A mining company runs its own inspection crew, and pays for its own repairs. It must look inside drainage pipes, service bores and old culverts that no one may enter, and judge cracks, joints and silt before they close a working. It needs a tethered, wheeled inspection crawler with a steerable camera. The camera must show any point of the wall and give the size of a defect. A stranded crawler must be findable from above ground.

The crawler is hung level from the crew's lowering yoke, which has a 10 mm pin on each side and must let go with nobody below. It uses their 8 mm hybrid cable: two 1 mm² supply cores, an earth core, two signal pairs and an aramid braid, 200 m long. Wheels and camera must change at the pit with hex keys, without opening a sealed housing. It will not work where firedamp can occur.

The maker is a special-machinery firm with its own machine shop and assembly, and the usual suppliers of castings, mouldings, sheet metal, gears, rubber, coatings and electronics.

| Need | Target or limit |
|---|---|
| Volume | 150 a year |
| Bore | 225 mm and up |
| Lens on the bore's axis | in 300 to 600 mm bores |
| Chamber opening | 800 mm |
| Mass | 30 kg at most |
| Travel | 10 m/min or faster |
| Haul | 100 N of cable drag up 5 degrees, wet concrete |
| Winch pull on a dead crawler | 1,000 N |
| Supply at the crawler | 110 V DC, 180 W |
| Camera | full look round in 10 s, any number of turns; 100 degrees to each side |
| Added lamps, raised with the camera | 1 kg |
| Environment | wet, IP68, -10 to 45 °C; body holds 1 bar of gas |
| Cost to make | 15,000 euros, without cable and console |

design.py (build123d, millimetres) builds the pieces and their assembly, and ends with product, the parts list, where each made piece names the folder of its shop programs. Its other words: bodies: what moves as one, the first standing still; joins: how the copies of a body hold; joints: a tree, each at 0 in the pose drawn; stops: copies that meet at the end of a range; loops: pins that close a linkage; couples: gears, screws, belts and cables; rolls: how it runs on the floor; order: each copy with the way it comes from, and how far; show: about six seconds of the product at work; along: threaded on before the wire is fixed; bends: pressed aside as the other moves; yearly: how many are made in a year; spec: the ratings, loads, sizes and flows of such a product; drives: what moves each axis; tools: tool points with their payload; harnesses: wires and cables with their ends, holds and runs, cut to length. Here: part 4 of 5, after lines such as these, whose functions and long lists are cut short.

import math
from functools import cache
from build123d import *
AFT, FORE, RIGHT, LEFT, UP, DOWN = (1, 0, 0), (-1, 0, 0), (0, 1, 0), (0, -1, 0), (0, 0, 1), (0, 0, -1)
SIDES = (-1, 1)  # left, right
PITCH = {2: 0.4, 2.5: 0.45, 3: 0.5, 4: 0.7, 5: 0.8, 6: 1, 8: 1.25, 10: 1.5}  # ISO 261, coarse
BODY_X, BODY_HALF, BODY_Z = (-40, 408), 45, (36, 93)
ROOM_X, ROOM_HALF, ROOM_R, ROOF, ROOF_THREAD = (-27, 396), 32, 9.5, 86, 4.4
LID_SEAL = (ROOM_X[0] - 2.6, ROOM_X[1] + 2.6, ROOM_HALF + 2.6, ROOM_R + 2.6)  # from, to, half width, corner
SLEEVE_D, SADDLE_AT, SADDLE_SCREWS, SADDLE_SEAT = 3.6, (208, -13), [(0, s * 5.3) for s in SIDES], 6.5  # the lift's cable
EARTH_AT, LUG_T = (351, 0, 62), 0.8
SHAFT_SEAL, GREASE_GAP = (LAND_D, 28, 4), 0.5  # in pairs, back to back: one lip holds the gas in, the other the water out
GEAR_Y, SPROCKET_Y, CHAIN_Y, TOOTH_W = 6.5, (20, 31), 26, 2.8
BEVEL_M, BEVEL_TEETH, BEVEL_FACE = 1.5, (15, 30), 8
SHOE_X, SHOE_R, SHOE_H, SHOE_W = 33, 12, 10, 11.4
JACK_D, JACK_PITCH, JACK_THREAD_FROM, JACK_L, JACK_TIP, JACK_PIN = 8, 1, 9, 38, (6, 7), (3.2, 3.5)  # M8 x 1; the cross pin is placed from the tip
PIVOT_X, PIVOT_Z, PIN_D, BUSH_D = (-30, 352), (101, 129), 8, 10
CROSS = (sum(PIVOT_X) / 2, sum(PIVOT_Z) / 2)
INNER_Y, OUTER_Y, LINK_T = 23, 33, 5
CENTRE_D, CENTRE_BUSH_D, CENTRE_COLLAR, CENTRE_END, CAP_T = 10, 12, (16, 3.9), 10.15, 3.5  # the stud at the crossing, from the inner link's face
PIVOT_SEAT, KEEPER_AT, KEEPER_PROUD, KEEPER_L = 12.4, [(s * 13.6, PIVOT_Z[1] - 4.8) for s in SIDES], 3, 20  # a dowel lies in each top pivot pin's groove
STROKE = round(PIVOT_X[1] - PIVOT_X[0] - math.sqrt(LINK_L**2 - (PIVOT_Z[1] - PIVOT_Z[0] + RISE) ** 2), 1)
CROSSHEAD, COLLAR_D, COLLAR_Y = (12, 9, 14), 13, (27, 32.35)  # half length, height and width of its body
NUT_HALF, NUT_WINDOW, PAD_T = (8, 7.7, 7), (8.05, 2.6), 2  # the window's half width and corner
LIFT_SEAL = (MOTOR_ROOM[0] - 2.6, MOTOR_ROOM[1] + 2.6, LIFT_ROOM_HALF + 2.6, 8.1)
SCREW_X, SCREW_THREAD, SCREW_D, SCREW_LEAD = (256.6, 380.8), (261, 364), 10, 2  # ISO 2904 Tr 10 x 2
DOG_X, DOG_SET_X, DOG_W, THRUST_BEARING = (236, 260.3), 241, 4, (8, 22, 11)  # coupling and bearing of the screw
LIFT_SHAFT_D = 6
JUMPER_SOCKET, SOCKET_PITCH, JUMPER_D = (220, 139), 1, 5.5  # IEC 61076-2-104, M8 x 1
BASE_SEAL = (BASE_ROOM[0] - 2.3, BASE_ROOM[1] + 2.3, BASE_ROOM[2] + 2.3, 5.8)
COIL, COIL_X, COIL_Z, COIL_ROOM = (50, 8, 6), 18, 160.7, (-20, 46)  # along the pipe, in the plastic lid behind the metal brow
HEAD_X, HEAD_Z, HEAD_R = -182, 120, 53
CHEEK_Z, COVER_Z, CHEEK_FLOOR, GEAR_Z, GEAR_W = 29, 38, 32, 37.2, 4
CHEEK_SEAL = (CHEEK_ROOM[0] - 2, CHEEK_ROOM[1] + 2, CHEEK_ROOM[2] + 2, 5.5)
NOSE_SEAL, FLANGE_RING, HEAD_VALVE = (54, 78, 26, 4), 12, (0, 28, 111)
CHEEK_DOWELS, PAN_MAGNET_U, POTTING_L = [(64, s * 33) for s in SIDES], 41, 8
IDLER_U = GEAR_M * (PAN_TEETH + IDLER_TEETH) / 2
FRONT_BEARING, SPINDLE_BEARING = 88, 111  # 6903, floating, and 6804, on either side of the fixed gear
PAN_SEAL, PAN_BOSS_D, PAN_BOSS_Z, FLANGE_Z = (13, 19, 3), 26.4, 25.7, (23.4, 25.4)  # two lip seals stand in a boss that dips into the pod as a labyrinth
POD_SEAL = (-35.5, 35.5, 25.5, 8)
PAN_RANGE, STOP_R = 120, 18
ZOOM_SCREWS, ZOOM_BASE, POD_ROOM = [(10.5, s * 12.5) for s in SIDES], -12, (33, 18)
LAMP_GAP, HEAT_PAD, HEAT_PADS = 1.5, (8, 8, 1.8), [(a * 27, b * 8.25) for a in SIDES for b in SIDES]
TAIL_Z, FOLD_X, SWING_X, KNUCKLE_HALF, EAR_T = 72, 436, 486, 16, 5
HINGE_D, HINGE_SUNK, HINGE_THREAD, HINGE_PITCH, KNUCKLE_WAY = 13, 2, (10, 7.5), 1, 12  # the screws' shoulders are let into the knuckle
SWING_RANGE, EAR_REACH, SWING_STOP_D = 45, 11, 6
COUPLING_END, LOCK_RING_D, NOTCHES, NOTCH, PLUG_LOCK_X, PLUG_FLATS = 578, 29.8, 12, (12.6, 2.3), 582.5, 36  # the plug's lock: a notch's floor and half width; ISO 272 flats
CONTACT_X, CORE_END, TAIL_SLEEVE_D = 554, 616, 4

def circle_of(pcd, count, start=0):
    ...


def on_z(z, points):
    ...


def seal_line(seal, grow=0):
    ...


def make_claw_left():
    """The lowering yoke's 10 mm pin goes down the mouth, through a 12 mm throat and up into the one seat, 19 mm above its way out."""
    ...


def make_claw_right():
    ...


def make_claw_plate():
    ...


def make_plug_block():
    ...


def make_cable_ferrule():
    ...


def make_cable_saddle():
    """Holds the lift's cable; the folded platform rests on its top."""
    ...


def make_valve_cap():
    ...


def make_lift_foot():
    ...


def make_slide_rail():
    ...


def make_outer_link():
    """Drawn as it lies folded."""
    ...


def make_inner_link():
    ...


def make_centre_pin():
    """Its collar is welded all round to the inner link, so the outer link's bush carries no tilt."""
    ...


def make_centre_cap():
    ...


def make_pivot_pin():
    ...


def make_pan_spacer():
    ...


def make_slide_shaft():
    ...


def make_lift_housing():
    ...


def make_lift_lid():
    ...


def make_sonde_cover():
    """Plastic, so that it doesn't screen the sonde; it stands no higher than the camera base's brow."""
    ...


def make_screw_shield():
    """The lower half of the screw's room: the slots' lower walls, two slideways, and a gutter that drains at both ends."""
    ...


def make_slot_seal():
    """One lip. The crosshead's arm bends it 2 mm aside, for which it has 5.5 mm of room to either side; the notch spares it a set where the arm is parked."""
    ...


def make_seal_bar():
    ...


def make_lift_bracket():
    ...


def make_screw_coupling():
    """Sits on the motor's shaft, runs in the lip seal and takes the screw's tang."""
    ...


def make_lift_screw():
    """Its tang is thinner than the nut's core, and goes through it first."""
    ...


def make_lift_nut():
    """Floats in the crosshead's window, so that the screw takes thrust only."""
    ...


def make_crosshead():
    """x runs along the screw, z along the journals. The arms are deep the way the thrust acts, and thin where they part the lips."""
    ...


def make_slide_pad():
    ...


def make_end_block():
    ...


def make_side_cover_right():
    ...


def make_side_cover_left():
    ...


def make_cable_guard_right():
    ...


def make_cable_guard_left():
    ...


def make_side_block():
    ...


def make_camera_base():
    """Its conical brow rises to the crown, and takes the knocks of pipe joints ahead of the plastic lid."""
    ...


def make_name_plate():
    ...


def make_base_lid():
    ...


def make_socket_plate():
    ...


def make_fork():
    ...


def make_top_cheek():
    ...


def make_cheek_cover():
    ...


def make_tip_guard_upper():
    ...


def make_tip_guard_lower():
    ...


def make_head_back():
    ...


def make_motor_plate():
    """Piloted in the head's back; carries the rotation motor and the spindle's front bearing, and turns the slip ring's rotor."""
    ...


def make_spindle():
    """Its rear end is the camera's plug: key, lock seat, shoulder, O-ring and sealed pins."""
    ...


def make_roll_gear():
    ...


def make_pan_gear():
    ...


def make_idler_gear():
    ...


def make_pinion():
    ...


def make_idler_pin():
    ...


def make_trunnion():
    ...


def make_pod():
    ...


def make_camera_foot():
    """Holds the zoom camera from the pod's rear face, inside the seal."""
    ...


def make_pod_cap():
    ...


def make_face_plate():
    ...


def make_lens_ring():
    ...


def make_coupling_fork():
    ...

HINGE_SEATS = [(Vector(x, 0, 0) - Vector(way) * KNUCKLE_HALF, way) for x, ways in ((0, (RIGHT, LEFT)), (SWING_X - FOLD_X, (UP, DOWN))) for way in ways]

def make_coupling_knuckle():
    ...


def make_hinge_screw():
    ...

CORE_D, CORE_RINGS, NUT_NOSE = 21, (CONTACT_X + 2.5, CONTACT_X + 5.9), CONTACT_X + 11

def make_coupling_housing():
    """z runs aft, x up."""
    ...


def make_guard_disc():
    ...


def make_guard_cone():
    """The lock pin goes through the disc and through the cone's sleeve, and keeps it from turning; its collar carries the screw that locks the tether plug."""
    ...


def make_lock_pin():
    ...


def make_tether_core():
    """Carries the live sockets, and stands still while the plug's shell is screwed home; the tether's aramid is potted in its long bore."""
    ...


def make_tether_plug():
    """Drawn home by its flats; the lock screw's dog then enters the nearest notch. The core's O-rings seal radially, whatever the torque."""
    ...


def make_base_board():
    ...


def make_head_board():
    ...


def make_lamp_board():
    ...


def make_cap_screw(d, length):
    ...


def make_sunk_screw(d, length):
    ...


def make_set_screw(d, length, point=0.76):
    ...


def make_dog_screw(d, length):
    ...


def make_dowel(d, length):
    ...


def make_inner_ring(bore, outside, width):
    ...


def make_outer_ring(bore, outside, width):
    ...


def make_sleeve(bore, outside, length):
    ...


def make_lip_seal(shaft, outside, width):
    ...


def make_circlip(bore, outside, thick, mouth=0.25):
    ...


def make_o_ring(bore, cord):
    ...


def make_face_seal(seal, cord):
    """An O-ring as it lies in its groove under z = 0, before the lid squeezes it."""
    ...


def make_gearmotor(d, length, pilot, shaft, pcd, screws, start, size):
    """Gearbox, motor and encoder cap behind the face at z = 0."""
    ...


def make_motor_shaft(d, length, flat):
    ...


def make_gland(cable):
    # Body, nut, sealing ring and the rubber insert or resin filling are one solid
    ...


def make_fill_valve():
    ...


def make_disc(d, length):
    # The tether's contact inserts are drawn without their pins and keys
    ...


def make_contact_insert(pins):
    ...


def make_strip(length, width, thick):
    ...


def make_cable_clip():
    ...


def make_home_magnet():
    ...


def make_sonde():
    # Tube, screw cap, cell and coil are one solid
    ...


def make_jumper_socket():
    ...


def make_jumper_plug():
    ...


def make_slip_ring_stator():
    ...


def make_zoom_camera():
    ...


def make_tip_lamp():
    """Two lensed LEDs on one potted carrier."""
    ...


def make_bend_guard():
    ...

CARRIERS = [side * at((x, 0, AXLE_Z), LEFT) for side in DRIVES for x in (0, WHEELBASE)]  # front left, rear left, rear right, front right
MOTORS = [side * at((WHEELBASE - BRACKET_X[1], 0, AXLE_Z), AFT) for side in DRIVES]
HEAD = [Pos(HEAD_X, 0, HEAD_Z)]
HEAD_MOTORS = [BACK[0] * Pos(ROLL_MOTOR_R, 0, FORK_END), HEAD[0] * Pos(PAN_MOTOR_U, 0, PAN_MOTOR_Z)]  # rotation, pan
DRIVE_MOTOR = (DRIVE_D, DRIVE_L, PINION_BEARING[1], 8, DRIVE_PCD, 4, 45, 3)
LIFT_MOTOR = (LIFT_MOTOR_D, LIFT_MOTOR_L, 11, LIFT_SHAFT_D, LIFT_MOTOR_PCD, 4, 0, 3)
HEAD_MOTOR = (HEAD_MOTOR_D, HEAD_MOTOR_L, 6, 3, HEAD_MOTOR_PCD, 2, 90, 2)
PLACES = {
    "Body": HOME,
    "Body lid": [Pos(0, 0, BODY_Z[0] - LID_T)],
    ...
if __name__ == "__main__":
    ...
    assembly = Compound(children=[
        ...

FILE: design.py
        *[place * make_claw_left() for place in PLACES["Claw left"]],  # Claw left
        *[place * make_claw_right() for place in PLACES["Claw right"]],  # Claw right
        *[place * make_claw_plate() for place in PLACES["Claw plate"]],  # Claw plate
        *[place * make_sunk_screw(5, 16) for place in PLACES["Claw bolt"]],  # Claw bolt
        *[place * make_cap_screw(3, 10) for place in PLACES["Claw screw"]],  # Claw screw
        *[place * make_contact_insert(pins=False) for place in PLACES["Lift socket"]],  # Lift socket
        *[place * make_contact_insert(pins=True) for place in PLACES["Lift plug insert"]],  # Lift plug insert
        *[place * make_plug_block() for place in PLACES["Plug block"]],  # Plug block
        *[place * make_o_ring(10, 1) for place in PLACES["Plug O-ring"]],  # Plug O-ring
        *[place * make_cap_screw(4, 25) for place in PLACES["Plug block screw"]],  # Plug block screw
        *[place * make_cable_ferrule() for place in PLACES["Cable ferrule"]],  # Cable ferrule
        *[place * make_cable_saddle() for place in PLACES["Cable saddle"]],  # Cable saddle
        *[place * make_cap_screw(3, 10) for place in PLACES["Saddle screw"]],  # Saddle screw
        *[place * make_fill_valve() for place in PLACES["Fill valve"]],  # Fill valve
        *[place * make_valve_cap() for place in PLACES["Valve cap"]],  # Valve cap
        *[place * make_sunk_screw(4, 12) for place in PLACES["Valve cap screw"]],  # Valve cap screw
        *[place * make_lift_foot() for place in PLACES["Lift foot"]],  # Lift foot
        *[place * make_sunk_screw(4, 10) for place in PLACES["Foot screw"]],  # Foot screw
        *[place * make_slide_rail() for place in PLACES["Slide rail"]],  # Slide rail
        *[place * make_sunk_screw(3, 8) for place in PLACES["Rail screw"]],  # Rail screw
        *[place * make_outer_link() for place in PLACES["Outer link"]],  # Outer link
        *[place * make_inner_link() for place in PLACES["Inner link"]],  # Inner link
        *[place * make_cable_clip() for place in PLACES["Cable clip"]],  # Cable clip
        *[place * make_home_magnet() for place in PLACES["Home magnet"]],  # Home magnet
        *[place * make_cap_screw(3, 10) for place in PLACES["Clip screw"]],  # Clip screw
        *[place * make_sleeve(PIN_D + 0.04, BUSH_D, LINK_T) for place in PLACES["Pivot bush"]],  # Pivot bush
        *[place * make_dowel(PIN_D, 80) for place in PLACES["Foot shaft"]],  # Foot shaft
        *[place * make_slide_shaft() for place in PLACES["Slide shaft"]],  # Slide shaft
        *[place * make_centre_pin() for place in PLACES["Centre pin"]],  # Centre pin
        *[place * make_sleeve(CENTRE_D + 0.2, CENTRE_COLLAR[0], 1) for place in PLACES["Centre washer"]],  # Centre washer
        *[place * make_sleeve(CENTRE_D + 0.06, CENTRE_BUSH_D, LINK_T) for place in PLACES["Centre bush"]],  # Centre bush
        *[place * make_centre_cap() for place in PLACES["Centre cap"]],  # Centre cap
        *[place * make_sunk_screw(5, 12) for place in PLACES["Centre screw"]],  # Centre screw
        *[place * make_pivot_pin() for place in PLACES["Pivot pin"]],  # Pivot pin
        *[place * make_dowel(3, KEEPER_L) for place in PLACES["Keeper dowel"]],  # Keeper dowel
        *[place * make_lift_housing() for place in PLACES["Lift housing"]],  # Lift housing
        *[place * make_lift_lid() for place in PLACES["Lift lid"]],  # Lift lid
        *[place * make_face_seal(LIFT_SEAL, 2) for place in PLACES["Lift lid seal"]],  # Lift lid seal
        *[place * make_sunk_screw(3, 10) for place in PLACES["Lift lid screw"]],  # Lift lid screw
        *[place * make_sonde() for place in PLACES["Locating sonde"]],  # Locating sonde
        *[place * make_sonde_cover() for place in PLACES["Sonde cover"]],  # Sonde cover
        *[place * make_cap_screw(3, 8) for place in PLACES["Sonde cover screw"]],  # Sonde cover screw
        *[place * make_screw_shield() for place in PLACES["Screw shield"]],  # Screw shield
        *[place * make_cap_screw(3, 8) for place in PLACES["Shield screw"]],  # Shield screw
        *[place * make_slot_seal() for place in PLACES["Slot seal"]],  # Slot seal
        *[place * make_seal_bar() for place in PLACES["Seal bar"]],  # Seal bar
        *[place * make_cap_screw(2.5, 8) for place in PLACES["Seal bar screw"]],  # Seal bar screw
        *[place * make_gearmotor(*LIFT_MOTOR) for place in PLACES["Lift motor"]],  # Lift motor
        *[place * make_motor_shaft(LIFT_SHAFT_D, 14, 2.4) for place in PLACES["Lift motor shaft"]],  # Lift motor shaft
        *[place * make_lift_bracket() for place in PLACES["Lift bracket"]],  # Lift bracket
        *[place * make_sunk_screw(3, 8) for place in PLACES["Lift motor screw"]],  # Lift motor screw
        *[place * make_cap_screw(3, 8) for place in PLACES["Lift bracket screw"]],  # Lift bracket screw
        *[place * make_lift_screw() for place in PLACES["Lift screw"]],  # Lift screw
        *[place * make_screw_coupling() for place in PLACES["Screw coupling"]],  # Screw coupling
        *[place * make_set_screw(3, 3) for place in PLACES["Lift set screw"]],  # Lift set screw
        *[place * make_lip_seal(10, 19, 7) for place in PLACES["Lift screw seal"]],  # Lift screw seal
        *[place * make_inner_ring(*THRUST_BEARING) for place in PLACES["Lift bearing inner"]],  # Lift bearing inner
        *[place * make_outer_ring(*THRUST_BEARING) for place in PLACES["Lift bearing outer"]],  # Lift bearing outer
        *[place * make_sleeve(4.3, 12, 1) for place in PLACES["Thrust washer"]],  # Thrust washer
        *[place * make_cap_screw(4, 8) for place in PLACES["Thrust screw"]],  # Thrust screw
        *[place * make_lift_nut() for place in PLACES["Lift nut"]],  # Lift nut
        *[place * make_crosshead() for place in PLACES["Crosshead"]],  # Crosshead
        *[place * make_slide_pad() for place in PLACES["Slide pad"]],  # Slide pad
        *[place * make_sleeve(PIN_D + 0.2, COLLAR_D, 0.5) for place in PLACES["Journal washer"]],  # Journal washer
        *[place * make_end_block() for place in PLACES["End block"]],  # End block
        *[place * make_cap_screw(4, 12) for place in PLACES["End block screw"]],  # End block screw
        *[place * make_cap_screw(4, 10) for place in PLACES["End side screw"]],  # End side screw
        *[place * make_side_cover_left() for place in PLACES["Side cover left"]],  # Side cover left
        *[place * make_side_cover_right() for place in PLACES["Side cover right"]],  # Side cover right
        *[place * make_sunk_screw(4, 25) for place in PLACES["Side cover screw"]],  # Side cover screw
        *[place * make_cable_guard_left() for place in PLACES["Cable guard left"]],  # Cable guard left
        *[place * make_cable_guard_right() for place in PLACES["Cable guard right"]],  # Cable guard right
        *[place * make_cap_screw(5, 12) for place in PLACES["Guard bolt"]],  # Guard bolt

        *[place * make_cap_screw(2.5, 10) for place in PLACES["Guard screw"]],  # Guard screw
        *[place * make_side_block() for place in PLACES["Side block"]],  # Side block
        *[place * make_cap_screw(2.5, 16) for place in PLACES["Side block screw"]],  # Side block screw
        *[place * make_jumper_socket() for place in PLACES["Jumper socket"]],  # Jumper socket
        *[place * make_jumper_plug() for place in PLACES["Jumper plug"]],  # Jumper plug
        *[place * make_camera_base() for place in PLACES["Camera base"]],  # Camera base
        *[place * make_cap_screw(4, 14) for place in PLACES["Deck screw"]],  # Deck screw
        *[place * make_dowel(4, 14) for place in PLACES["Deck dowel"]],  # Deck dowel
        *[place * make_base_lid() for place in PLACES["Base lid"]],  # Base lid
        *[place * make_face_seal(BASE_SEAL, 1.5) for place in PLACES["Base seal"]],  # Base seal
        *[place * make_cap_screw(3, 6) for place in PLACES["Base lid screw"]],  # Base lid screw
        *[place * make_name_plate() for place in PLACES["Name plate"]],  # Name plate
        *[place * make_socket_plate() for place in PLACES["Socket plate"]],  # Socket plate
        *[place * make_cap_screw(4, 8) for place in PLACES["Socket plate screw"]],  # Socket plate screw
        *[place * make_set_screw(5, 12, 0.24) for place in PLACES["Lock screw"]],  # Lock screw
        *[place * make_contact_insert(pins=False) for place in PLACES["Camera socket"]],  # Camera socket
        *[place * make_base_board() for place in PLACES["Base board"]],  # Base board
        *[place * make_cap_screw(2, 5) for place in PLACES["Base board screw"]],  # Base board screw
        *[place * make_strip(*COIL) for place in PLACES["Locating coil"]],  # Locating coil
        *[place * make_gland(SLEEVE_D) for place in PLACES["Cable gland"]],  # Cable gland
        *[place * make_gland(JUMPER_D) for place in PLACES["Jumper gland"]],  # Jumper gland
        *[place * make_spindle() for place in PLACES["Spindle"]],  # Spindle
        *[place * make_o_ring(13.5, 1.5) for place in PLACES["Spindle O-ring"]],  # Spindle O-ring
        *[place * make_dowel(3, 6) for place in PLACES["Spindle key"]],  # Spindle key
        *[place * make_contact_insert(pins=True) for place in PLACES["Camera plug insert"]],  # Camera plug insert
        *[place * make_inner_ring(20, 32, 7) for place in PLACES["Spindle bearing inner"]],  # Spindle bearing inner
        *[place * make_outer_ring(20, 32, 7) for place in PLACES["Spindle bearing outer"]],  # Spindle bearing outer
        *[place * make_inner_ring(17, 30, 7) for place in PLACES["Front bearing inner"]],  # Front bearing inner
        *[place * make_outer_ring(17, 30, 7) for place in PLACES["Front bearing outer"]],  # Front bearing outer
        *[place * make_circlip(19, 23, 1.2) for place in PLACES["Spindle circlip"]],  # Spindle circlip
        *[place * make_circlip(28.8, 33.7, 1.2) for place in PLACES["Head back circlip"]],  # Head back circlip
        *[place * make_lip_seal(*SHAFT_SEAL) for place in PLACES["Spindle seal"]],  # Spindle seal
        *[place * make_roll_gear() for place in PLACES["Roll gear"]],  # Roll gear
        *[place * make_slip_ring_stator() for place in PLACES["Slip ring stator"]],  # Slip ring stator
        *[place * make_disc(6, 12.6) for place in PLACES["Slip ring rotor"]],  # Slip ring rotor
        *[place * make_head_back() for place in PLACES["Head back"]],  # Head back
        *[place * make_o_ring(87.5, 1.5) for place in PLACES["Head back O-ring"]],  # Head back O-ring
        *[place * make_cap_screw(2.5, 8) for place in PLACES["Head back screw"]],  # Head back screw
        *[place * make_motor_plate() for place in PLACES["Motor plate"]],  # Motor plate
        *[place * make_cap_screw(2, 8) for place in PLACES["Motor plate screw"]],  # Motor plate screw
        *[place * make_gearmotor(*HEAD_MOTOR) for place in PLACES["Head motor"]],  # Head motor
        *[place * make_motor_shaft(3, 12, 1.1) for place in PLACES["Head motor shaft"]],  # Head motor shaft
        *[place * make_sunk_screw(2, 5) for place in PLACES["Head motor screw"]],  # Head motor screw
        *[place * make_pinion() for place in PLACES["Pinion"]],  # Pinion
        *[place * make_set_screw(2, 3) for place in PLACES["Pinion set screw"]],  # Pinion set screw
        *[place * make_fork() for place in PLACES["Fork"]],  # Fork
        *[place * make_top_cheek() for place in PLACES["Top cheek"]],  # Top cheek
        *[place * make_face_seal(NOSE_SEAL, 1) for place in PLACES["Nose seal"]],  # Nose seal
        *[place * make_sleeve(1.8, 3.8, 3) for place in PLACES["Wire seal"]],  # Wire seal
        *[place * make_sleeve(1.8, 3.5, POTTING_L) for place in PLACES["Lead potting"]],  # Lead potting
        *[place * make_cap_screw(3, 8) for place in PLACES["Top cheek screw"]],  # Top cheek screw
        *[place * make_dowel(3, 8) for place in PLACES["Cheek dowel"]],  # Cheek dowel
        *[place * make_dowel(3, 8) for place in PLACES["Stop pin"]],  # Stop pin
        *[place * make_cheek_cover() for place in PLACES["Cheek cover"]],  # Cheek cover
        *[place * make_face_seal(CHEEK_SEAL, 1) for place in PLACES["Cheek seal"]],  # Cheek seal
        *[place * make_cap_screw(2.5, 6) for place in PLACES["Cheek cover screw"]],  # Cheek cover screw
        *[place * make_tip_guard_upper() for place in PLACES["Tip guard upper"]],  # Tip guard upper
        *[place * make_tip_guard_lower() for place in PLACES["Tip guard lower"]],  # Tip guard lower
        *[place * make_cap_screw(2.5, 16) for place in PLACES["Tip screw"]],  # Tip screw
        *[place * make_cap_screw(2.5, 12) for place in PLACES["Tip crown screw"]],  # Tip crown screw
        *[place * make_tip_lamp() for place in PLACES["Tip lamp"]],  # Tip lamp
        *[place * make_trunnion() for place in PLACES["Trunnion"]],  # Trunnion
        *[place * make_lip_seal(*PAN_SEAL) for place in PLACES["Pan seal"]],  # Pan seal
        *[place * make_o_ring(FLANGE_RING, 1) for place in PLACES["Flange O-ring"]],  # Flange O-ring
        *[place * make_sunk_screw(2, 5) for place in PLACES["Trunnion screw"]],  # Trunnion screw
        *[place * make_inner_ring(12, 21, 5) for place in PLACES["Pan bearing inner"]],  # Pan bearing inner
        *[place * make_outer_ring(12, 21, 5) for place in PLACES["Pan bearing outer"]],  # Pan bearing outer
        *[place * make_pan_gear() for place in PLACES["Pan gear"]],  # Pan gear
        *[place * make_pan_spacer() for place in PLACES["Pan spacer"]],  # Pan spacer
        *[place * make_circlip(11.5, 15.5, 1) for place in PLACES["Pan circlip"]],  # Pan circlip
        *[place * make_idler_gear() for place in PLACES["Idler gear"]],  # Idler gear
        *[place * make_idler_pin() for place in PLACES["Idler pin"]],  # Idler pin
        *[place * make_head_board() for place in PLACES["Head board"]],  # Head board
        *[place * make_cap_screw(2, 4) for place in PLACES["Head board screw"]],  # Head board screw
        *[place * make_pod() for place in PLACES["Pod"]],  # Pod
        *[place * make_sleeve(2.4, 9.5, 4) for place in PLACES["Pod grommet"]],  # Pod grommet
        *[place * make_pod_cap() for place in PLACES["Pod cap"]],  # Pod cap
        *[place * make_disc(5, 3) for place in PLACES["Pan magnet"]],  # Pan magnet
        *[place * make_face_seal(POD_SEAL, 1) for place in PLACES["Pod seal"]],  # Pod seal
        *[place * make_cap_screw(2.5, 8) for place in PLACES["Pod cap screw"]],  # Pod cap screw
        *[place * make_face_plate() for place in PLACES["Face plate"]],  # Face plate
        *[place * make_cap_screw(2.5, 8) for place in PLACES["Face screw"]],  # Face screw
        *[place * make_o_ring(3, 1) for place in PLACES["Face screw seal"]],  # Face screw seal
        *[place * make_disc(23.9, 1.5) for place in PLACES["Lens window"]],  # Lens window
        *[place * make_lens_ring() for place in PLACES["Lens ring"]],  # Lens ring
        *[place * make_disc(7.95, 1.2) for place in PLACES["Lamp lens"]],  # Lamp lens
        *[place * make_disc(4.95, 3) for place in PLACES["Spot lens"]],  # Spot lens
        *[place * make_disc(5.95, 1.5) for place in PLACES["Laser window"]],  # Laser window
        *[place * make_disc(5.95, 10) for place in PLACES["Laser"]],  # Laser
        *[place * make_strip(*HEAT_PAD) for place in PLACES["Heat pad"]],  # Heat pad
        *[place * make_lamp_board() for place in PLACES["Lamp board"]],  # Lamp board
        *[place * make_cap_screw(2, 5) for place in PLACES["Lamp board screw"]],  # Lamp board screw
        *[place * make_zoom_camera() for place in PLACES["Zoom camera"]],  # Zoom camera
        *[place * make_cap_screw(2, 8) for place in PLACES["Zoom camera screw"]],  # Zoom camera screw
        *[place * make_camera_foot() for place in PLACES["Camera foot"]],  # Camera foot
        *[place * make_cap_screw(2, 6) for place in PLACES["Camera foot screw"]],  # Camera foot screw
        *[place * make_gland(TAIL_SLEEVE_D) for place in PLACES["Coupling gland"]],  # Coupling gland
        *[place * make_sleeve(4.3, 8, LUG_T) for place in PLACES["Earth washer"]],  # Earth washer
        *[place * make_cap_screw(4, 8) for place in PLACES["Earth screw"]],  # Earth screw
        *[place * make_coupling_fork() for place in PLACES["Coupling fork"]],  # Coupling fork
        *[place * make_cap_screw(4, 12) for place in PLACES["Coupling screw"]],  # Coupling screw
        *[place * make_coupling_knuckle() for place in PLACES["Coupling knuckle"]],  # Coupling knuckle
        *[place * make_hinge_screw() for place in PLACES["Hinge screw"]],  # Hinge screw
        *[place * make_dowel(SWING_STOP_D, 14) for place in PLACES["Swing stop pin"]],  # Swing stop pin
        *[place * make_coupling_housing() for place in PLACES["Coupling housing"]],  # Coupling housing
        *[place * make_guard_disc() for place in PLACES["Guard disc"]],  # Guard disc
        *[place * make_guard_cone() for place in PLACES["Guard cone"]],  # Guard cone
        *[place * make_lock_pin() for place in PLACES["Lock pin"]],  # Lock pin
        *[place * make_disc(15, 10) for place in PLACES["Tether socket"]],  # Tether socket
        *[place * make_sleeve(15, 16.03, 10) for place in PLACES["Coupling earth shell"]],  # Coupling earth shell
        *[place * make_disc(15, 10) for place in PLACES["Tether insert"]],  # Tether insert
        *[place * make_sleeve(15, 16.03, 10) for place in PLACES["Tether earth shell"]],  # Tether earth shell
        *[place * make_o_ring(18.5, 1.5) for place in PLACES["Tether O-ring"]],  # Tether O-ring
        *[place * make_tether_core() for place in PLACES["Tether core"]],  # Tether core
        *[place * make_tether_plug() for place in PLACES["Tether plug"]],  # Tether plug
        *[place * make_dog_screw(5, 8) for place in PLACES["Plug lock screw"]],  # Plug lock screw
        *[place * make_bend_guard() for place in PLACES["Bend guard"]],  # Bend guard
    ])


# ---- Product

BRASS, ALLOY, STAINLESS, SHEET, ACETAL = "brass C360", "aluminium 6061-T6", "stainless steel 303", "stainless steel 304", "acetal (POM)"
HARDENED = "stainless steel 420"
NICKEL, STEEL, SATIN, RUBBER = "#9d9b99 nickel", "stainless steel", "#85817b stainless steel", "black rubber"
SILVER, BRONZED = "#bfc1bc anodised aluminium", "#a58d6f anodised aluminium"
DRIVE_UNIT = "brushless planetary gear motor 32 mm, 24 V 50 W, 59:1, 69 rpm, 3.7 N m, Hall encoder"
LIFT_UNIT = "planetary gear motor 26 mm, 24 V 30 W, 66:1, 90 rpm, 2.5 N m, encoder, suppressed"
HEAD_UNIT = "planetary gear motor 16 mm, 24 V 2 W, 370:1, 23 rpm, 0.4 N m, slip clutch, encoder, suppressed"
THRUST_UNIT = "stainless double-row angular contact ball bearing 30/8-2RS, 8 x 22 x 11"
SLIP_RING = "capsule slip ring 12.5 mm, 6 gold circuits, 2 A"
POTTED = "barrier type, filled with epoxy round each wire"
TETHER_PINS, TETHER_SOCKETS = (f"sealed contact insert, keyed, 6 {contacts} and a leading earth contact riveted to its knurled shell, 16 mm, 250 V 5 A" for contacts in ("pins", "finger-safe sockets"))


def made(folder, material, finish, **more):
    return {"folder": folder, "material": material, "finish": finish, **more}


def bought(name, material=None, finish=None, grams=None, **more):
    return {key: value for key, value in {"bought": name, "material": material, "finish": finish, "grams": grams, **more}.items() if value}


def thread(d, start, way, length, male=False, pitch=None):
    return {"male": male, "d": d, "pitch": pitch or PITCH[d], "from": list(start), "to": list(Vector(start) + Vector(way) * length)}


def face_threads(motor):
    pcd, screws, start, size = motor[4:]
    return [thread(size, point, DOWN, 2 * size) for point in on_z(0, circle_of(pcd, screws, start))]


def cord(seal, d):
    return bought(f"O-ring NBR {seal_line(seal).outer_wire().length / math.pi - d:.0f} x {d}", "rubber NBR", RUBBER)


def clip(name, grams):
    return bought(name, "stainless spring steel 301", STEEL, grams, flexible=True)


def lip_seal(shaft, outside, width):
    return bought(f"spring-loaded PTFE rotary shaft seal {shaft} x {outside} x {width}, NBR jacket, 10 bar", "rubber NBR", RUBBER, 3)


def hard_pin(d, length):
    return bought(f"hardened stainless dowel pin ISO 8734 C1, {d} x {length}", HARDENED, STEEL)


def gland(kind):
    return bought(f"brass cable gland M10, {kind}, IP68", "brass", "nickel", 9, threads=[thread(10, (0, 0, 0), DOWN, 6, True)])


def contact_insert(contacts):
    return bought(f"sealed contact insert with a flat, 6 {contacts}, 10 mm, 4 A", "PBT-GF30", "black plastic", 1.5)


PIECES = {
    "Body": made("body", BRASS, NICKEL, threads=[thread(JACK_D, (SHOE_X, s * CHAIN_Y, ROOF), UP, BODY_Z[1] - ROOF, False, JACK_PITCH) for s in SIDES]),
    "Body lid": made("body_lid", "brass C260", NICKEL),
    "Body seal": cord(LID_SEAL, 2),
    "Wear strip": bought("self-adhesive nylon wear strip 8 x 2 x 280", "PA6", "white plastic", 5),
    "Body lid screw": bought("ISO10642 M4x10", SHEET, STEEL),
    "Bearing carrier": made("bearing_carrier", BRASS, NICKEL),
    "Carrier O-ring": bought("ORING 31.5x1.5"),
    "Carrier screw": bought("ISO10642 M3x8", SHEET, STEEL),
    "Axle": made("axle", HARDENED, STEEL),
    "Axle bearing inner": bought("BEARING 6902"),
    "Axle bearing outer": bought("BEARING 6902"),
    "Bearing spacer": made("bearing_spacer", BRASS, "brass"),
    "Axle seal": lip_seal(*SHAFT_SEAL),
    "Carrier circlip": clip("bore circlip DIN 472 28 x 1.2", 1.8),
    "Axle circlip": bought("DIN6799 10", "stainless spring steel 301", STEEL),
    "Axle key": bought("parallel key DIN 6885 A 4 x 4 x 20", "steel", "steel", 2.4),
    "Sprocket": made("sprocket", "steel C45", "blackened steel"),
    "Axle spacer": made("axle_spacer", BRASS, "brass"),
    "Bevel wheel": bought("bevel gear, module 1.5, 30 teeth, hardened, bore 12 with keyway", "steel", "grey steel", 70),
    "Bevel pinion": bought("bevel gear, module 1.5, 15 teeth, hardened, ground hub 12 f7, bore 8 with flat", "steel", "grey steel", 28),
    "Pinion bearing inner": bought("BEARING 6801"),
    "Pinion bearing outer": bought("BEARING 6801"),
    "Pinion spacer": made("pinion_spacer", ALLOY, "aluminium"),
    "Chain": bought("roller chain 04C-1, simplex, 124 pitches", "steel", "grey steel", 110),
    "Chain shoe": made("chain_shoe", ACETAL, "white plastic"),
    "Jack screw": made("jack_screw", STAINLESS, STEEL, threads=[thread(JACK_D, (0, 0, JACK_L), DOWN, JACK_L - JACK_THREAD_FROM, True, JACK_PITCH)]),
    "Shoe pin": bought("ISO2338 2x10", SHEET, STEEL),
    "Jack nut": bought("sealing lock nut M8 x 1, with a nylon ring that seals thread and face", SHEET, STEEL, 4.6, threads=[thread(JACK_D, (0, 0, 0), UP, 6.5, False, JACK_PITCH)]),
    "Wire guard": made("wire_guard", "phenolic laminate", "brown plastic"),
    "Drive motor": bought(DRIVE_UNIT, "steel", "black paint", 420, threads=face_threads(DRIVE_MOTOR)),
    "Drive motor shaft": bought(DRIVE_UNIT, "steel", "steel", 15),
    "Motor bracket": made("motor_bracket", ALLOY, "aluminium"),
    "Drive motor screw": bought("ISO4762 M3x30", SHEET, STEEL),
    "Bracket screw": bought("ISO4762 M4x40", SHEET, STEEL),
    "Bracket dowel": hard_pin(4, 14),
    "Wheel hub": made("wheel_hub", STAINLESS, STEEL),
    "Tyre": made("tyre", "rubber NR", "#41474d rubber"),
    "Wheel washer": made("wheel_washer", STAINLESS, STEEL),
    "Wheel screw": bought("ISO10642 M8x20", SHEET, STEEL),
    "Main board": made("main_board", "FR4", "green"),
    "Power board": made("power_board", "FR4", "green"),
    "Board spacer": bought("spacer sleeve 3.2 x 6 x 3", "PA6", "white plastic", 0.1),
    "Board screw": bought("ISO4762 M3x8", SHEET, STEEL),
    "Converter": bought("isolated quarter-brick DC-DC converter, 66 to 160 V in, 24 V 240 W, baseplate, solder pins, 57.9 x 36.8 x 12.7", "aluminium", "black paint", 85),
    "Converter spacer": bought("spacer sleeve 3.2 x 6 x 2.5", "brass", "nickel", 0.4),
    "Converter screw": bought("ISO4762 M3x20", SHEET, STEEL),
    "Brake resistor": bought("thick-film power resistor TO-247, 6.8 ohm 100 W, insulated back", "PBT-GF30", "black plastic", 4),
    "Resistor screw": bought("ISO4762 M3x8", SHEET, STEEL),
    "Claw left": made("claw_left", STAINLESS, SATIN),
    "Claw right": made("claw_right", STAINLESS, SATIN),
    "Claw plate": made("claw_plate", SHEET, STEEL),
    "Claw bolt": bought("ISO10642 M5x16", SHEET, STEEL),
    "Claw screw": bought("ISO4762 M3x10", SHEET, STEEL),
    "Lift socket": contact_insert("sockets"),
    "Lift plug insert": contact_insert("pins"),
    "Plug block": made("plug_block", STAINLESS, STEEL),
    "Plug O-ring": bought("ORING 10x1"),
    "Plug block screw": bought("ISO4762 M4x25", SHEET, STEEL),
    "Cable ferrule": made("cable_ferrule", STAINLESS, STEEL),
    "Cable saddle": made("cable_saddle", ACETAL, "black plastic"),
    "Saddle screw": bought("ISO4762 M3x10", SHEET, STEEL),
    "Fill valve": bought("gas fill valve M8 with sealing ring", "brass", "brass", 5, threads=[thread(8, (0, 0, 0), DOWN, 8, True)]),
    "Valve cap": made("valve_cap", STAINLESS, STEEL),
    "Valve cap screw": bought("ISO10642 M4x12", SHEET, STEEL),
    "Lift foot": made("lift_foot", STAINLESS, SATIN),
    "Foot screw": bought("ISO10642 M4x10", SHEET, STEEL),
    "Slide rail": made("slide_rail", BRASS, NICKEL),
    "Rail screw": bought("ISO10642 M3x8", SHEET, STEEL),
    "Outer link": made("outer_link", SHEET, SATIN),
    "Inner link": made("inner_link", SHEET, SATIN),
    "Cable clip": bought("nylon stand-off cable clip for 3.6 mm, screw fixing", "PA6", "black plastic", 0.3),
    "Home magnet": bought("sensor magnet in a sealed screw-on case 14 x 10 x 6", "PA6", "black plastic", 2),
    "Clip screw": bought("ISO4762 M3x10", SHEET, STEEL),
    "Pivot bush": bought("PTFE-lined wrapped bush 8 x 10 x 5", "bronze", "bronze", 1),
    "Foot shaft": bought("ISO2338 8x80", SHEET, STEEL),
    "Slide shaft": made("slide_shaft", STAINLESS, STEEL),
    "Centre pin": made("centre_pin", SHEET, STEEL),
    "Centre washer": bought("polymer thrust washer 10 x 16 x 1", ACETAL, "black plastic", 0.2),
    "Centre bush": bought("PTFE-lined wrapped bush 10 x 12 x 5", "bronze", "bronze", 1.3),
    "Centre cap": made("centre_cap", STAINLESS, STEEL),
    "Centre screw": bought("ISO10642 M5x12", SHEET, STEEL),
    "Pivot pin": made("pivot_pin", STAINLESS, STEEL),
    "Keeper dowel": hard_pin(3, KEEPER_L),
    "Lift housing": made("lift_housing", ALLOY, SILVER),
    "Lift lid": made("lift_lid", SHEET, "#bfc1bc stainless steel"),
    "Lift lid seal": cord(LIFT_SEAL, 2),
    "Lift lid screw": bought("ISO10642 M3x10", SHEET, STEEL),
    "Locating sonde": bought("battery locating sonde 14 x 72, 512 Hz, 40 mA, for one lithium AAA cell, IP68", "PBT-GF30", "black plastic", 22),
    "Sonde cover": made("sonde_cover", ACETAL, "black plastic"),
    "Sonde cover screw": bought("ISO4762 M3x8", SHEET, STEEL),
    "Screw shield": made("screw_shield", ALLOY, SILVER),
    "Shield screw": bought("ISO4762 M3x8", SHEET, STEEL),
    "Slot seal": made("slot_seal", "rubber NBR", RUBBER),
    "Seal bar": made("seal_bar", SHEET, STEEL),
    "Seal bar screw": bought("ISO4762 M2.5x8", SHEET, STEEL),
    "Lift motor": bought(LIFT_UNIT, "steel", "black paint", 215, threads=face_threads(LIFT_MOTOR)),
    "Lift motor shaft": bought(LIFT_UNIT, "steel", "steel", 4),
    "Lift bracket": made("lift_bracket", ALLOY, "aluminium"),
    "Lift motor screw": bought("ISO10642 M3x8", SHEET, STEEL),
    "Lift bracket screw": bought("ISO4762 M3x8", SHEET, STEEL),
    "Lift screw": made("lift_screw", STAINLESS, STEEL, threads=[thread(SCREW_D, (0, 0, SCREW_THREAD[0]), UP, SCREW_THREAD[1] - SCREW_THREAD[0], True, SCREW_LEAD)]),
    "Screw coupling": made("screw_coupling", STAINLESS, STEEL),
    "Lift set screw": bought("ISO4026 M3x3", SHEET, STEEL),
    "Lift screw seal": lip_seal(10, 19, 7),
    "Lift bearing inner": bought(THRUST_UNIT, HARDENED, STEEL, 6),
    "Lift bearing outer": bought(THRUST_UNIT, HARDENED, STEEL, 14),
    "Thrust washer": bought("large washer ISO 7093, 4.3 x 12 x 1", SHEET, STEEL, 0.8),
    "Thrust screw": bought("ISO4762 M4x8", SHEET, STEEL),
    "Lift nut": made("lift_nut", "phosphor bronze", "bronze", threads=[thread(SCREW_D, (-NUT_HALF[0], 0, 0), AFT, 2 * NUT_HALF[0], False, SCREW_LEAD)]),
    "Crosshead": made("crosshead", HARDENED, STEEL),
    "Slide pad": made("slide_pad", ACETAL, "black plastic"),
    "Journal washer": bought("polymer thrust washer 8 x 13 x 0.5", ACETAL, "black plastic", 0.06),
    "End block": made("end_block", ALLOY, SILVER),
    "End block screw": bought("ISO4762 M4x12", SHEET, STEEL),
    "End side screw": bought("ISO4762 M4x10", SHEET, STEEL),
    "Side cover left": made("side_cover_left", ALLOY, SILVER),
    "Side cover right": made("side_cover_right", ALLOY, SILVER),
    "Side cover screw": bought("ISO10642 M4x25", SHEET, STEEL),
    "Cable guard left": made("cable_guard_left", ALLOY, SILVER),
    "Cable guard right": made("cable_guard_right", ALLOY, SILVER),
    "Guard bolt": bought("ISO4762 M5x12", SHEET, STEEL),
    "Guard screw": bought("ISO4762 M2.5x10", SHEET, STEEL),
    "Side block": made("side_block", ALLOY, "#5f523c anodised aluminium"),
    "Side block screw": bought("ISO4762 M2.5x16", SHEET, STEEL),
    "Jumper socket": bought("M8 snap-in panel socket, 6 poles, IP68", "brass", "nickel", 1.4, threads=[thread(8, (0, 0, 0), DOWN, 5, True, SOCKET_PITCH)]),
    "Jumper plug": bought("M8 snap-in angled plug, 6 poles, IP68", "PA6", "black plastic", 4),
    "Camera base": made("camera_base", ALLOY, SILVER),
    "Deck screw": bought("ISO4762 M4x14", SHEET, STEEL),
    "Deck dowel": hard_pin(4, 14),
    "Base lid": made("base_lid", "PPS-GF40", "#dccfae plastic"),
    "Base seal": cord(BASE_SEAL, 1.5),
    "Base lid screw": bought("ISO4762 M3x6", SHEET, STEEL),
    "Name plate": made("name_plate", SHEET, "#7d7a72 polished steel"),
    "Socket plate": made("socket_plate", STAINLESS, SATIN),
    "Socket plate screw": bought("ISO4762 M4x8", SHEET, STEEL),
    "Lock screw": bought("cone point set screw ISO 4027 M5 x 12, with locking patch", SHEET, STEEL, threads=[thread(5, (0, 0, 0), DOWN, 10, True)]),
    "Camera socket": contact_insert("sockets"),
    "Base board": made("base_board", "FR4", "green"),
    "Base board screw": bought("ISO4762 M2x5", SHEET, STEEL),
    "Locating coil": bought("potted ferrite rod antenna 50 x 8 x 6, 1 mH, 33 kHz, with leads", "PBT-GF30", "black plastic", 8),
    "Cable gland": gland(POTTED),
    "Jumper gland": gland("for 3 to 6 mm cable"),
    "Spindle": made("spindle", STAINLESS, STEEL),
    "Spindle O-ring": bought("ORING 13.5x1.5"),
    "Spindle key": hard_pin(3, 6),
    "Camera plug insert": contact_insert("pins"),
    "Spindle bearing inner": bought("BEARING 6804"),
    "Spindle bearing outer": bought("BEARING 6804"),
    "Front bearing inner": bought("BEARING 6903"),
    "Front bearing outer": bought("BEARING 6903"),
    "Spindle circlip": clip("spiral retaining ring without lugs, for the groove of shaft circlip 20 x 1.2", 1.1),
    "Head back circlip": clip("spiral retaining ring without lugs, for the groove of bore circlip 32 x 1.2", 2),
    "Spindle seal": lip_seal(*SHAFT_SEAL),
    "Roll gear": made("roll_gear", BRASS, "brass"),
    "Slip ring stator": bought(SLIP_RING, "PBT-GF30", "black plastic", 6),
    "Slip ring rotor": bought(SLIP_RING, "PBT-GF30", "black plastic", 1),
    "Head back": made("head_back", ALLOY, BRONZED),
    "Head back O-ring": bought("ORING 87.5x1.5"),
    "Head back screw": bought("ISO4762 M2.5x8", SHEET, STEEL),
    "Motor plate": made("motor_plate", ALLOY, "aluminium"),
    "Motor plate screw": bought("ISO4762 M2x8", SHEET, STEEL),
    "Head motor": bought(HEAD_UNIT, "steel", "grey steel", 36, threads=face_threads(HEAD_MOTOR)),
    "Head motor shaft": bought(HEAD_UNIT, "steel", "steel", 1),
    "Head motor screw": bought("ISO10642 M2x5", SHEET, STEEL),
    "Pinion": made("pinion", STAINLESS, STEEL),
    "Pinion set screw": bought("ISO4026 M2x3", SHEET, STEEL),
    "Fork": made("fork", ALLOY, BRONZED),
    "Top cheek": made("top_cheek", ALLOY, BRONZED, threads=[thread(3, (IDLER_U, 0, CHEEK_FLOOR + 5), DOWN, 5.6)]),
    "Nose seal": cord(NOSE_SEAL, 1),
    "Wire seal": bought("silicone sealing grommet 1.8 x 3.8 x 3", "silicone", RUBBER, 0.03),
    "Lead potting": bought("epoxy potting resin", "resin", "black plastic", 0.1),
    "Top cheek screw": bought("ISO4762 M3x8", SHEET, STEEL),
    "Cheek dowel": hard_pin(3, 8),
    "Stop pin": hard_pin(3, 8),
    "Cheek cover": made("cheek_cover", ALLOY, "#ad9075 anodised aluminium"),
    "Cheek seal": cord(CHEEK_SEAL, 1),
    "Cheek cover screw": bought("ISO4762 M2.5x6", SHEET, STEEL),
    "Tip guard upper": made("tip_guard_upper", ALLOY, "#c4b294 anodised aluminium"),
    "Tip guard lower": made("tip_guard_lower", ALLOY, "#c4b294 anodised aluminium"),
    "Tip screw": bought("ISO4762 M2.5x16", SHEET, STEEL),
    "Tip crown screw": bought("ISO4762 M2.5x12", SHEET, STEEL),
    "Tip lamp": bought("potted twin LED lamp 24 V 0.5 W, with leads", "PC", "#c9a9a6 plastic", 1),
    "Trunnion": made("trunnion", STAINLESS, STEEL),
    "Pan seal": lip_seal(*PAN_SEAL),
    "Flange O-ring": bought("ORING 12x1"),
    "Trunnion screw": bought("ISO10642 M2x5", SHEET, STEEL),
    "Pan bearing inner": bought("BEARING 6801"),
    "Pan bearing outer": bought("BEARING 6801"),
    "Pan gear": made("pan_gear", STAINLESS, STEEL),
    "Pan spacer": made("pan_spacer", BRASS, "brass"),
    "Pan circlip": clip("shaft circlip DIN 471 12 x 1", 0.5),
    "Idler gear": made("idler_gear", BRASS, "brass"),
    "Idler pin": made("idler_pin", STAINLESS, STEEL, threads=[thread(3, (0, 0, -1.5), DOWN, 3.5, True)]),
    "Head board": made("head_board", "FR4", "green"),
    "Head board screw": bought("ISO4762 M2x4", SHEET, STEEL),
    "Pod": made("pod", ALLOY, "#a99d86 anodised aluminium"),
    "Pod grommet": bought("split rubber grommet 2.4 x 9.5 x 4", "rubber NBR", RUBBER, 0.3),
    "Pod cap": made("pod_cap", ALLOY, BRONZED),
    "Pan magnet": bought("samarium-cobalt disc magnet 5 x 3", "steel", "nickel", 0.5),
    "Pod seal": cord(POD_SEAL, 1),
    "Pod cap screw": bought("ISO4762 M2.5x8", SHEET, STEEL),
    "Face plate": made("face_plate", ALLOY, "#a5cbe0 anodised aluminium"),
    "Face screw": bought("ISO4762 M2.5x8", SHEET, STEEL),
    "Face screw seal": bought("ORING 3x1"),
    "Lens window": bought("sapphire window 24 x 1.5", "glass", "clear", 2.7),
    "Lens ring": made("lens_ring", SHEET, STEEL),
    "Lamp lens": bought("glass window 8 x 1.2", "glass", "clear", 0.2),
    "Spot lens": bought("glass rod lens 5 x 3", "glass", "clear", 0.2),
    "Laser window": bought("glass window 6 x 1.5", "glass", "clear", 0.1),
    "Laser": bought("dot laser module 6 x 10, 650 nm, 1 mW, 5 V, with leads", "brass", "dark grey steel", 1.5),
    "Heat pad": bought("self-adhesive thermal gap pad 8 x 8 x 1.8, 3 W/mK", "silicone", "grey rubber", 0.3),
    "Lamp board": made("lamp_board", "FR4", "white"),
    "Lamp board screw": bought("ISO4762 M2x5", SHEET, STEEL),
    "Zoom camera": bought("block camera, 10x optical zoom, autofocus, 5 V 2.5 W", "PC", "black plastic", 75, threads=[thread(2, point, UP, 5) for point in on_z(ZOOM_BASE, ZOOM_SCREWS)]),
    "Zoom camera screw": bought("ISO4762 M2x8", SHEET, STEEL),
    "Camera foot": made("camera_foot", ALLOY, "aluminium"),
    "Camera foot screw": bought("ISO4762 M2x6", SHEET, STEEL),
    "Coupling gland": gland(POTTED),
    "Earth washer": bought("serrated lock washer DIN 6798 A 4.3", SHEET, STEEL, 0.2),
    "Earth screw": bought("ISO4762 M4x8", SHEET, STEEL),
    "Coupling fork": made("coupling_fork", STAINLESS, STEEL),
    "Coupling screw": bought("ISO4762 M4x12", SHEET, STEEL),
    "Coupling knuckle": made("coupling_knuckle", BRASS, NICKEL, threads=[thread(HINGE_THREAD[0], mouth + Vector(way) * HINGE_SUNK, way, HINGE_THREAD[1], False, HINGE_PITCH) for mouth, way in HINGE_SEATS]),
    "Hinge screw": made("hinge_screw", STAINLESS, STEEL, threads=[thread(HINGE_THREAD[0], (0, 0, -1.5), DOWN, 6, True, HINGE_PITCH)]),
    "Swing stop pin": hard_pin(SWING_STOP_D, 14),
    "Coupling housing": made("coupling_housing", STAINLESS, STEEL, threads=[thread(24, (0, 0, COUPLING_END), DOWN, 12.3, False, 1.5)]),
    "Guard disc": made("guard_disc", ACETAL, "black plastic"),
    "Guard cone": made("guard_cone", ALLOY, SILVER),
    "Lock pin": made("lock_pin", STAINLESS, STEEL, threads=[thread(5, (0, 0, -1.5), DOWN, 5, True)]),
    "Tether socket": bought(TETHER_PINS, "PBT-GF30", "black plastic", 4),
    "Coupling earth shell": bought(TETHER_PINS, "brass", "nickel", 2),
    "Tether insert": bought(TETHER_SOCKETS, "PBT-GF30", "black plastic", 4),
    "Tether earth shell": bought(TETHER_SOCKETS, "brass", "nickel", 2),
    "Tether O-ring": bought("ORING 18.5x1.5"),
    "Tether core": made("tether_core", STAINLESS, STEEL),
    "Tether plug": made("tether_plug", BRASS, NICKEL, threads=[thread(24, (0, 0, NUT_NOSE), UP, 11, True, 1.5)]),
    "Plug lock screw": bought("dog point set screw ISO 4028 M5 x 8, with locking patch", SHEET, STEEL, threads=[thread(5, (0, 0, 0), DOWN, 5.5, True)]),
    "Bend guard": bought("rubber bend sleeve 8 x 13 x 117", "rubber CR", RUBBER, 10),
}


def copies(*names):
    """All copies of the pieces named; a name that ends in a number is that one copy."""
    return [copy for name in names for copy in ([f"{name}-{k + 1}" for k in range(len(PLACES[name]))] if name in PLACES else [name])]


def share(name, k, parts):
    """The k-th (from 1) of so many equal lots of a piece's copies."""
    lot = len(PLACES[name]) // parts
    return copies(name)[(k - 1) * lot:k * lot]


def put(way, travel, *names):
    return {"put": copies(*names), "from": list(way), "travel": travel}


def fit(travel, *names, back=False):
    """Steps that bring each copy in along its own axis."""
    ways = {}
    for copy in copies(*names):
        name, number = copy.rsplit("-", 1)
        way = Plane(PLACES[name][int(number) - 1]).z_dir * (-1 if back else 1)
        ways.setdefault(tuple(round(v, 4) + 0 for v in way), []).append(copy)
    return [put(way, travel, *lot) for way, lot in ways.items()]


def first(*names):
    return {"put": copies(*names)}


def group(name, way, travel, *steps):
    return [{"group": name, "steps": list(steps)}, put(way, travel, "@" + name)]


def hinge(name, on, moves, point, axis, **more):
    return {"name": name, "type": "hinge", "on": on, "moves": moves, "at": list(point), "axis": list(axis), **more}


def joined(how, host, *names):
    return [[copy, host, how] for copy in copies(*names)]


WHEELS = ["front left wheel", "rear left wheel", "rear right wheel", "front right wheel"]
AXLE_FILL = ["Axle spacer-1", "Bevel wheel-1", "Axle spacer-2", "Bevel wheel-2"]
BODIES = {
    "chassis": ["Body-1"],
    **{wheel: [f"{name}-{k}" for name in ("Axle", "Axle circlip", "Axle key", "Sprocket", "Wheel hub", "Tyre", "Wheel washer", "Wheel screw")] + [AXLE_FILL[k - 1]] + share("Axle bearing inner", k, 4) + share("Bearing spacer", k, 4)
       for k, wheel in enumerate(WHEELS, 1)},
    **{side: [f"{name}-{k}" for name in ("Drive motor shaft", "Bevel pinion")] + share("Pinion bearing inner", k, 2) for k, side in enumerate(("left pinion", "right pinion"), 1)},
    "outer links": copies("Outer link", "Foot shaft", "Centre bush") + share("Pivot bush", 2, 3),
    "inner links": copies("Inner link", "Slide shaft", "Centre pin", "Centre washer", "Centre cap", "Centre screw", "Cable clip", "Home magnet", "Clip screw") + share("Pivot bush", 3, 3),
    "platform": copies("Lift housing", "Deck screw", "Lift lid", "Lift lid seal", "Lift lid screw", "Locating sonde", "Sonde cover", "Sonde cover screw", "Lift motor", "Lift bracket", "Lift motor screw", "Lift bracket screw", "Lift screw seal", "Lift bearing outer", "End block",
                       "Screw shield", "Shield screw", "Slot seal", "Seal bar", "Seal bar screw", "Deck dowel", "Camera socket", "Camera plug insert", "Spindle key", "Front bearing inner", "Fill valve-3",
                       "End block screw", "End side screw", "Side cover left", "Side cover right", "Side cover screw", "Cable guard left", "Cable guard right", "Guard bolt", "Guard screw", "Side block",
                       "Side block screw", "Jumper socket", "Jumper plug", "Camera base", "Base lid", "Base seal", "Base lid screw", "Name plate", "Socket plate", "Socket plate screw", "Lock screw", "Base board",
                       "Base board screw", "Locating coil", "Cable gland", "Jumper gland", "Pivot pin", "Keeper dowel", "Spindle", "Spindle O-ring", "Spindle bearing inner",
                       "Spindle circlip", "Roll gear", "Slip ring stator"),
    "lift nut": copies("Crosshead", "Lift nut", "Slide pad", "Journal washer"),
    "lift screw": copies("Lift screw", "Screw coupling", "Lift set screw", "Lift motor shaft", "Lift bearing inner", "Thrust washer", "Thrust screw"),
    "fork": copies("Fork", "Top cheek", "Top cheek screw", "Stop pin", "Cheek cover", "Cheek seal", "Cheek cover screw", "Tip guard upper", "Tip guard lower", "Tip screw", "Tip crown screw", "Tip lamp",
                   "Pan bearing outer", "Pan seal", "Idler pin", "Head board", "Head board screw", "Head motor", "Head motor screw", "Motor plate", "Motor plate screw", "Head back", "Head back O-ring", "Head back screw",
                   "Head back circlip", "Spindle bearing outer", "Spindle seal", "Slip ring rotor", "Nose seal", "Wire seal", "Fill valve-2", "Lead potting", "Cheek dowel", "Front bearing outer"),
    **{pinion: [f"{name}-{k}" for name in ("Head motor shaft", "Pinion", "Pinion set screw")] for k, pinion in enumerate(("rotation pinion", "pan pinion"), 1)},
    "idler": copies("Idler gear"),
    "pod": copies("Pod", "Pod grommet", "Pod cap", "Pod seal", "Pod cap screw", "Face plate", "Face screw", "Face screw seal", "Lens window", "Lamp lens", "Spot lens", "Laser", "Lamp board", "Lamp board screw", "Zoom camera", "Zoom camera screw",
                  "Trunnion", "Trunnion screw", "Pan bearing inner", "Pan gear", "Pan spacer", "Pan circlip", "Flange O-ring", "Laser window", "Lens ring", "Camera foot", "Camera foot screw", "Heat pad", "Pan magnet"),
    "knuckle": copies("Coupling knuckle", "Swing stop pin", "Hinge screw"),
    "coupling": copies("Coupling housing", "Coupling gland-2", "Guard disc", "Guard cone", "Lock pin", "Tether socket", "Coupling earth shell", "Tether O-ring", "Tether earth shell", "Tether insert", "Tether core", "Tether plug",
                       "Plug lock screw", "Bend guard"),
}

# Screws are set with thread locker and pressed pins with retaining compound, which are not listed
# "glue" is retaining compound on shafts, silicone on the slip ring's rotor, and resin round inserts, leads, magnets and windows.
# The resin that fills the plug block and the tether's core is not drawn
# Seats of bearings, bushes and lip seals that stand at the nominal size get their "press" from the fit's tolerances
JOINS = [
    *[join for k in range(1, 5) for join in joined("press", f"Axle-{k}", *share("Axle bearing inner", k, 4)) + joined("press", f"Bearing carrier-{k}", *share("Axle seal", k, 4))
      + joined("overmould", f"Wheel hub-{k}", f"Tyre-{k}")],
    *joined("glue", "Body lid-1", "Wear strip"), *joined("glue", "Lift motor shaft-1", "Screw coupling"),
    *[[f"{gear}-{k}", f"{motor} motor shaft-{k}", "glue"] for gear, motor in (("Bevel pinion", "Drive"), ("Pinion", "Head")) for k in (1, 2)],
    *[join for k in (1, 2) for join in joined("glue", f"Bevel pinion-{k}", *share("Pinion bearing inner", k, 2)) + joined("press", f"Motor bracket-{k}", *share("Bracket dowel", k, 2))],
    *joined("solder", "Power board-1", "Converter"), *joined("solder", "Main board-1", "Brake resistor"),
    *[[f"Shoe pin-{k}", f"Chain shoe-{k}", "press"] for k in (1, 2)], *joined("glue", "Body-1", "Wire guard"),
    *joined("glue", "Body-1", "Lift socket"), *joined("glue", "Plug block-1", "Lift plug insert", "Cable ferrule"),
    *[join for k in (1, 2) for join in joined("press", f"Outer link-{k}", "Foot shaft", f"Pivot bush-{k + 2}", f"Centre bush-{k}") + joined("press", f"Inner link-{k}", "Slide shaft", f"Pivot bush-{k + 4}")
      + joined("weld", f"Inner link-{k}", f"Centre pin-{k}") + joined("press", f"Trunnion-{k}", f"Pan bearing inner-{k}")],
    *joined("press", "Lift foot-1", *share("Pivot bush", 1, 3)), *joined("press", "Crosshead-1", "Slide pad"),
    *joined("press", "Lift housing-1", "Lift screw seal", "Deck dowel"), *joined("press", "Lift screw-1", "Lift bearing inner"),
    *joined("press", "Jumper socket-1", "Jumper plug"),  # it snaps in over a bead that is not drawn
    *joined("glue", "Camera base-1", "Name plate", "Camera socket"), *joined("glue", "Base lid-1", "Locating coil"),
    *joined("press", "Spindle-1", "Spindle bearing inner", "Front bearing inner", "Spindle key"), *joined("glue", "Spindle-1", "Roll gear", "Slip ring stator", "Camera plug insert"), *joined("glue", "Motor plate-1", "Slip ring rotor"),
    *joined("press", "Head back-1", "Spindle bearing outer", "Spindle seal"), *joined("press", "Top cheek-1", "Pan bearing outer-1", "Stop pin"), *joined("press", "Fork-1", "Pan bearing outer-2"), *joined("press", "Pod-1", "Pod grommet"),
    *joined("press", "Top cheek-1", "Wire seal"), *joined("glue", "Top cheek-1", "Lead potting-1"), *joined("glue", "Fork-1", "Lead potting-2"), *joined("press", "Fork-1", "Cheek dowel"),
    *joined("press", "Top cheek-1", *share("Pan seal", 1, 2)), *joined("press", "Fork-1", *share("Pan seal", 2, 2)), *joined("glue", "Trunnion-1", "Pan gear"), *joined("glue", "Pod cap-1", "Pan magnet"),
    *joined("glue", "Tip guard upper-1", "Tip lamp-1"), *joined("glue", "Tip guard lower-1", "Tip lamp-2"), *joined("glue", "Face plate-1", "Lens window", "Lens ring", "Lamp lens", "Spot lens", "Laser window", "Laser", "Heat pad"),
    *joined("press", "Coupling knuckle-1", "Swing stop pin"), *joined("press", "Coupling housing-1", "Coupling earth shell"), *joined("press", "Tether core-1", "Tether earth shell"), *joined("glue", "Tether plug-1", "Bend guard"),
]

JOINTS = [
    *[hinge(wheel, "chassis", wheel, (frame * Pos(0, 0, BODY_HALF)).position, LEFT) for wheel, frame in zip(WHEELS, CARRIERS)],
    hinge("left pinion", "chassis", "left pinion", MOTORS[0].position, AFT), hinge("right pinion", "chassis", "right pinion", MOTORS[1].position, AFT),
    hinge("foot pivot", "chassis", "outer links", (PIVOT_X[0], 0, PIVOT_Z[0]), LEFT),
    hinge("scissor", "outer links", "inner links", (CROSS[0], 0, CROSS[1]), RIGHT),
    hinge("top pivot", "inner links", "platform", (PIVOT_X[0], 0, PIVOT_Z[1]), LEFT),
    {"name": "lift", "type": "slide", "on": "platform", "moves": "lift nut", "at": [PIVOT_X[1], 0, PIVOT_Z[1]], "axis": list(FORE), "range": [0, STROKE]},
    hinge("lift screw", "platform", "lift screw", (PIVOT_X[1], 0, PIVOT_Z[1]), AFT),
    hinge("head rotation", "platform", "fork", (HEAD_X + SPINDLE_BEARING, 0, HEAD_Z), AFT),
    hinge("rotation pinion", "fork", "rotation pinion", HEAD_MOTORS[0].position, AFT),
    hinge("pan", "fork", "pod", HEAD[0].position, UP, range=[-PAN_RANGE, PAN_RANGE]),
    hinge("idler", "fork", "idler", PLACES["Idler gear"][0].position, UP),
    hinge("pan pinion", "fork", "pan pinion", HEAD_MOTORS[1].position, UP),
    # Both hinges are free, and follow the tether's pull as well as a hand
    hinge("coupling fold", "chassis", "knuckle", (FOLD_X, 0, TAIL_Z), LEFT, range=[0, 90], holds_by="hand"),
    hinge("coupling swing", "knuckle", "coupling", (SWING_X, 0, TAIL_Z), UP, range=[-SWING_RANGE, SWING_RANGE], holds_by="hand"),
]

BEVEL_RATIO = BEVEL_TEETH[1] / BEVEL_TEETH[0]
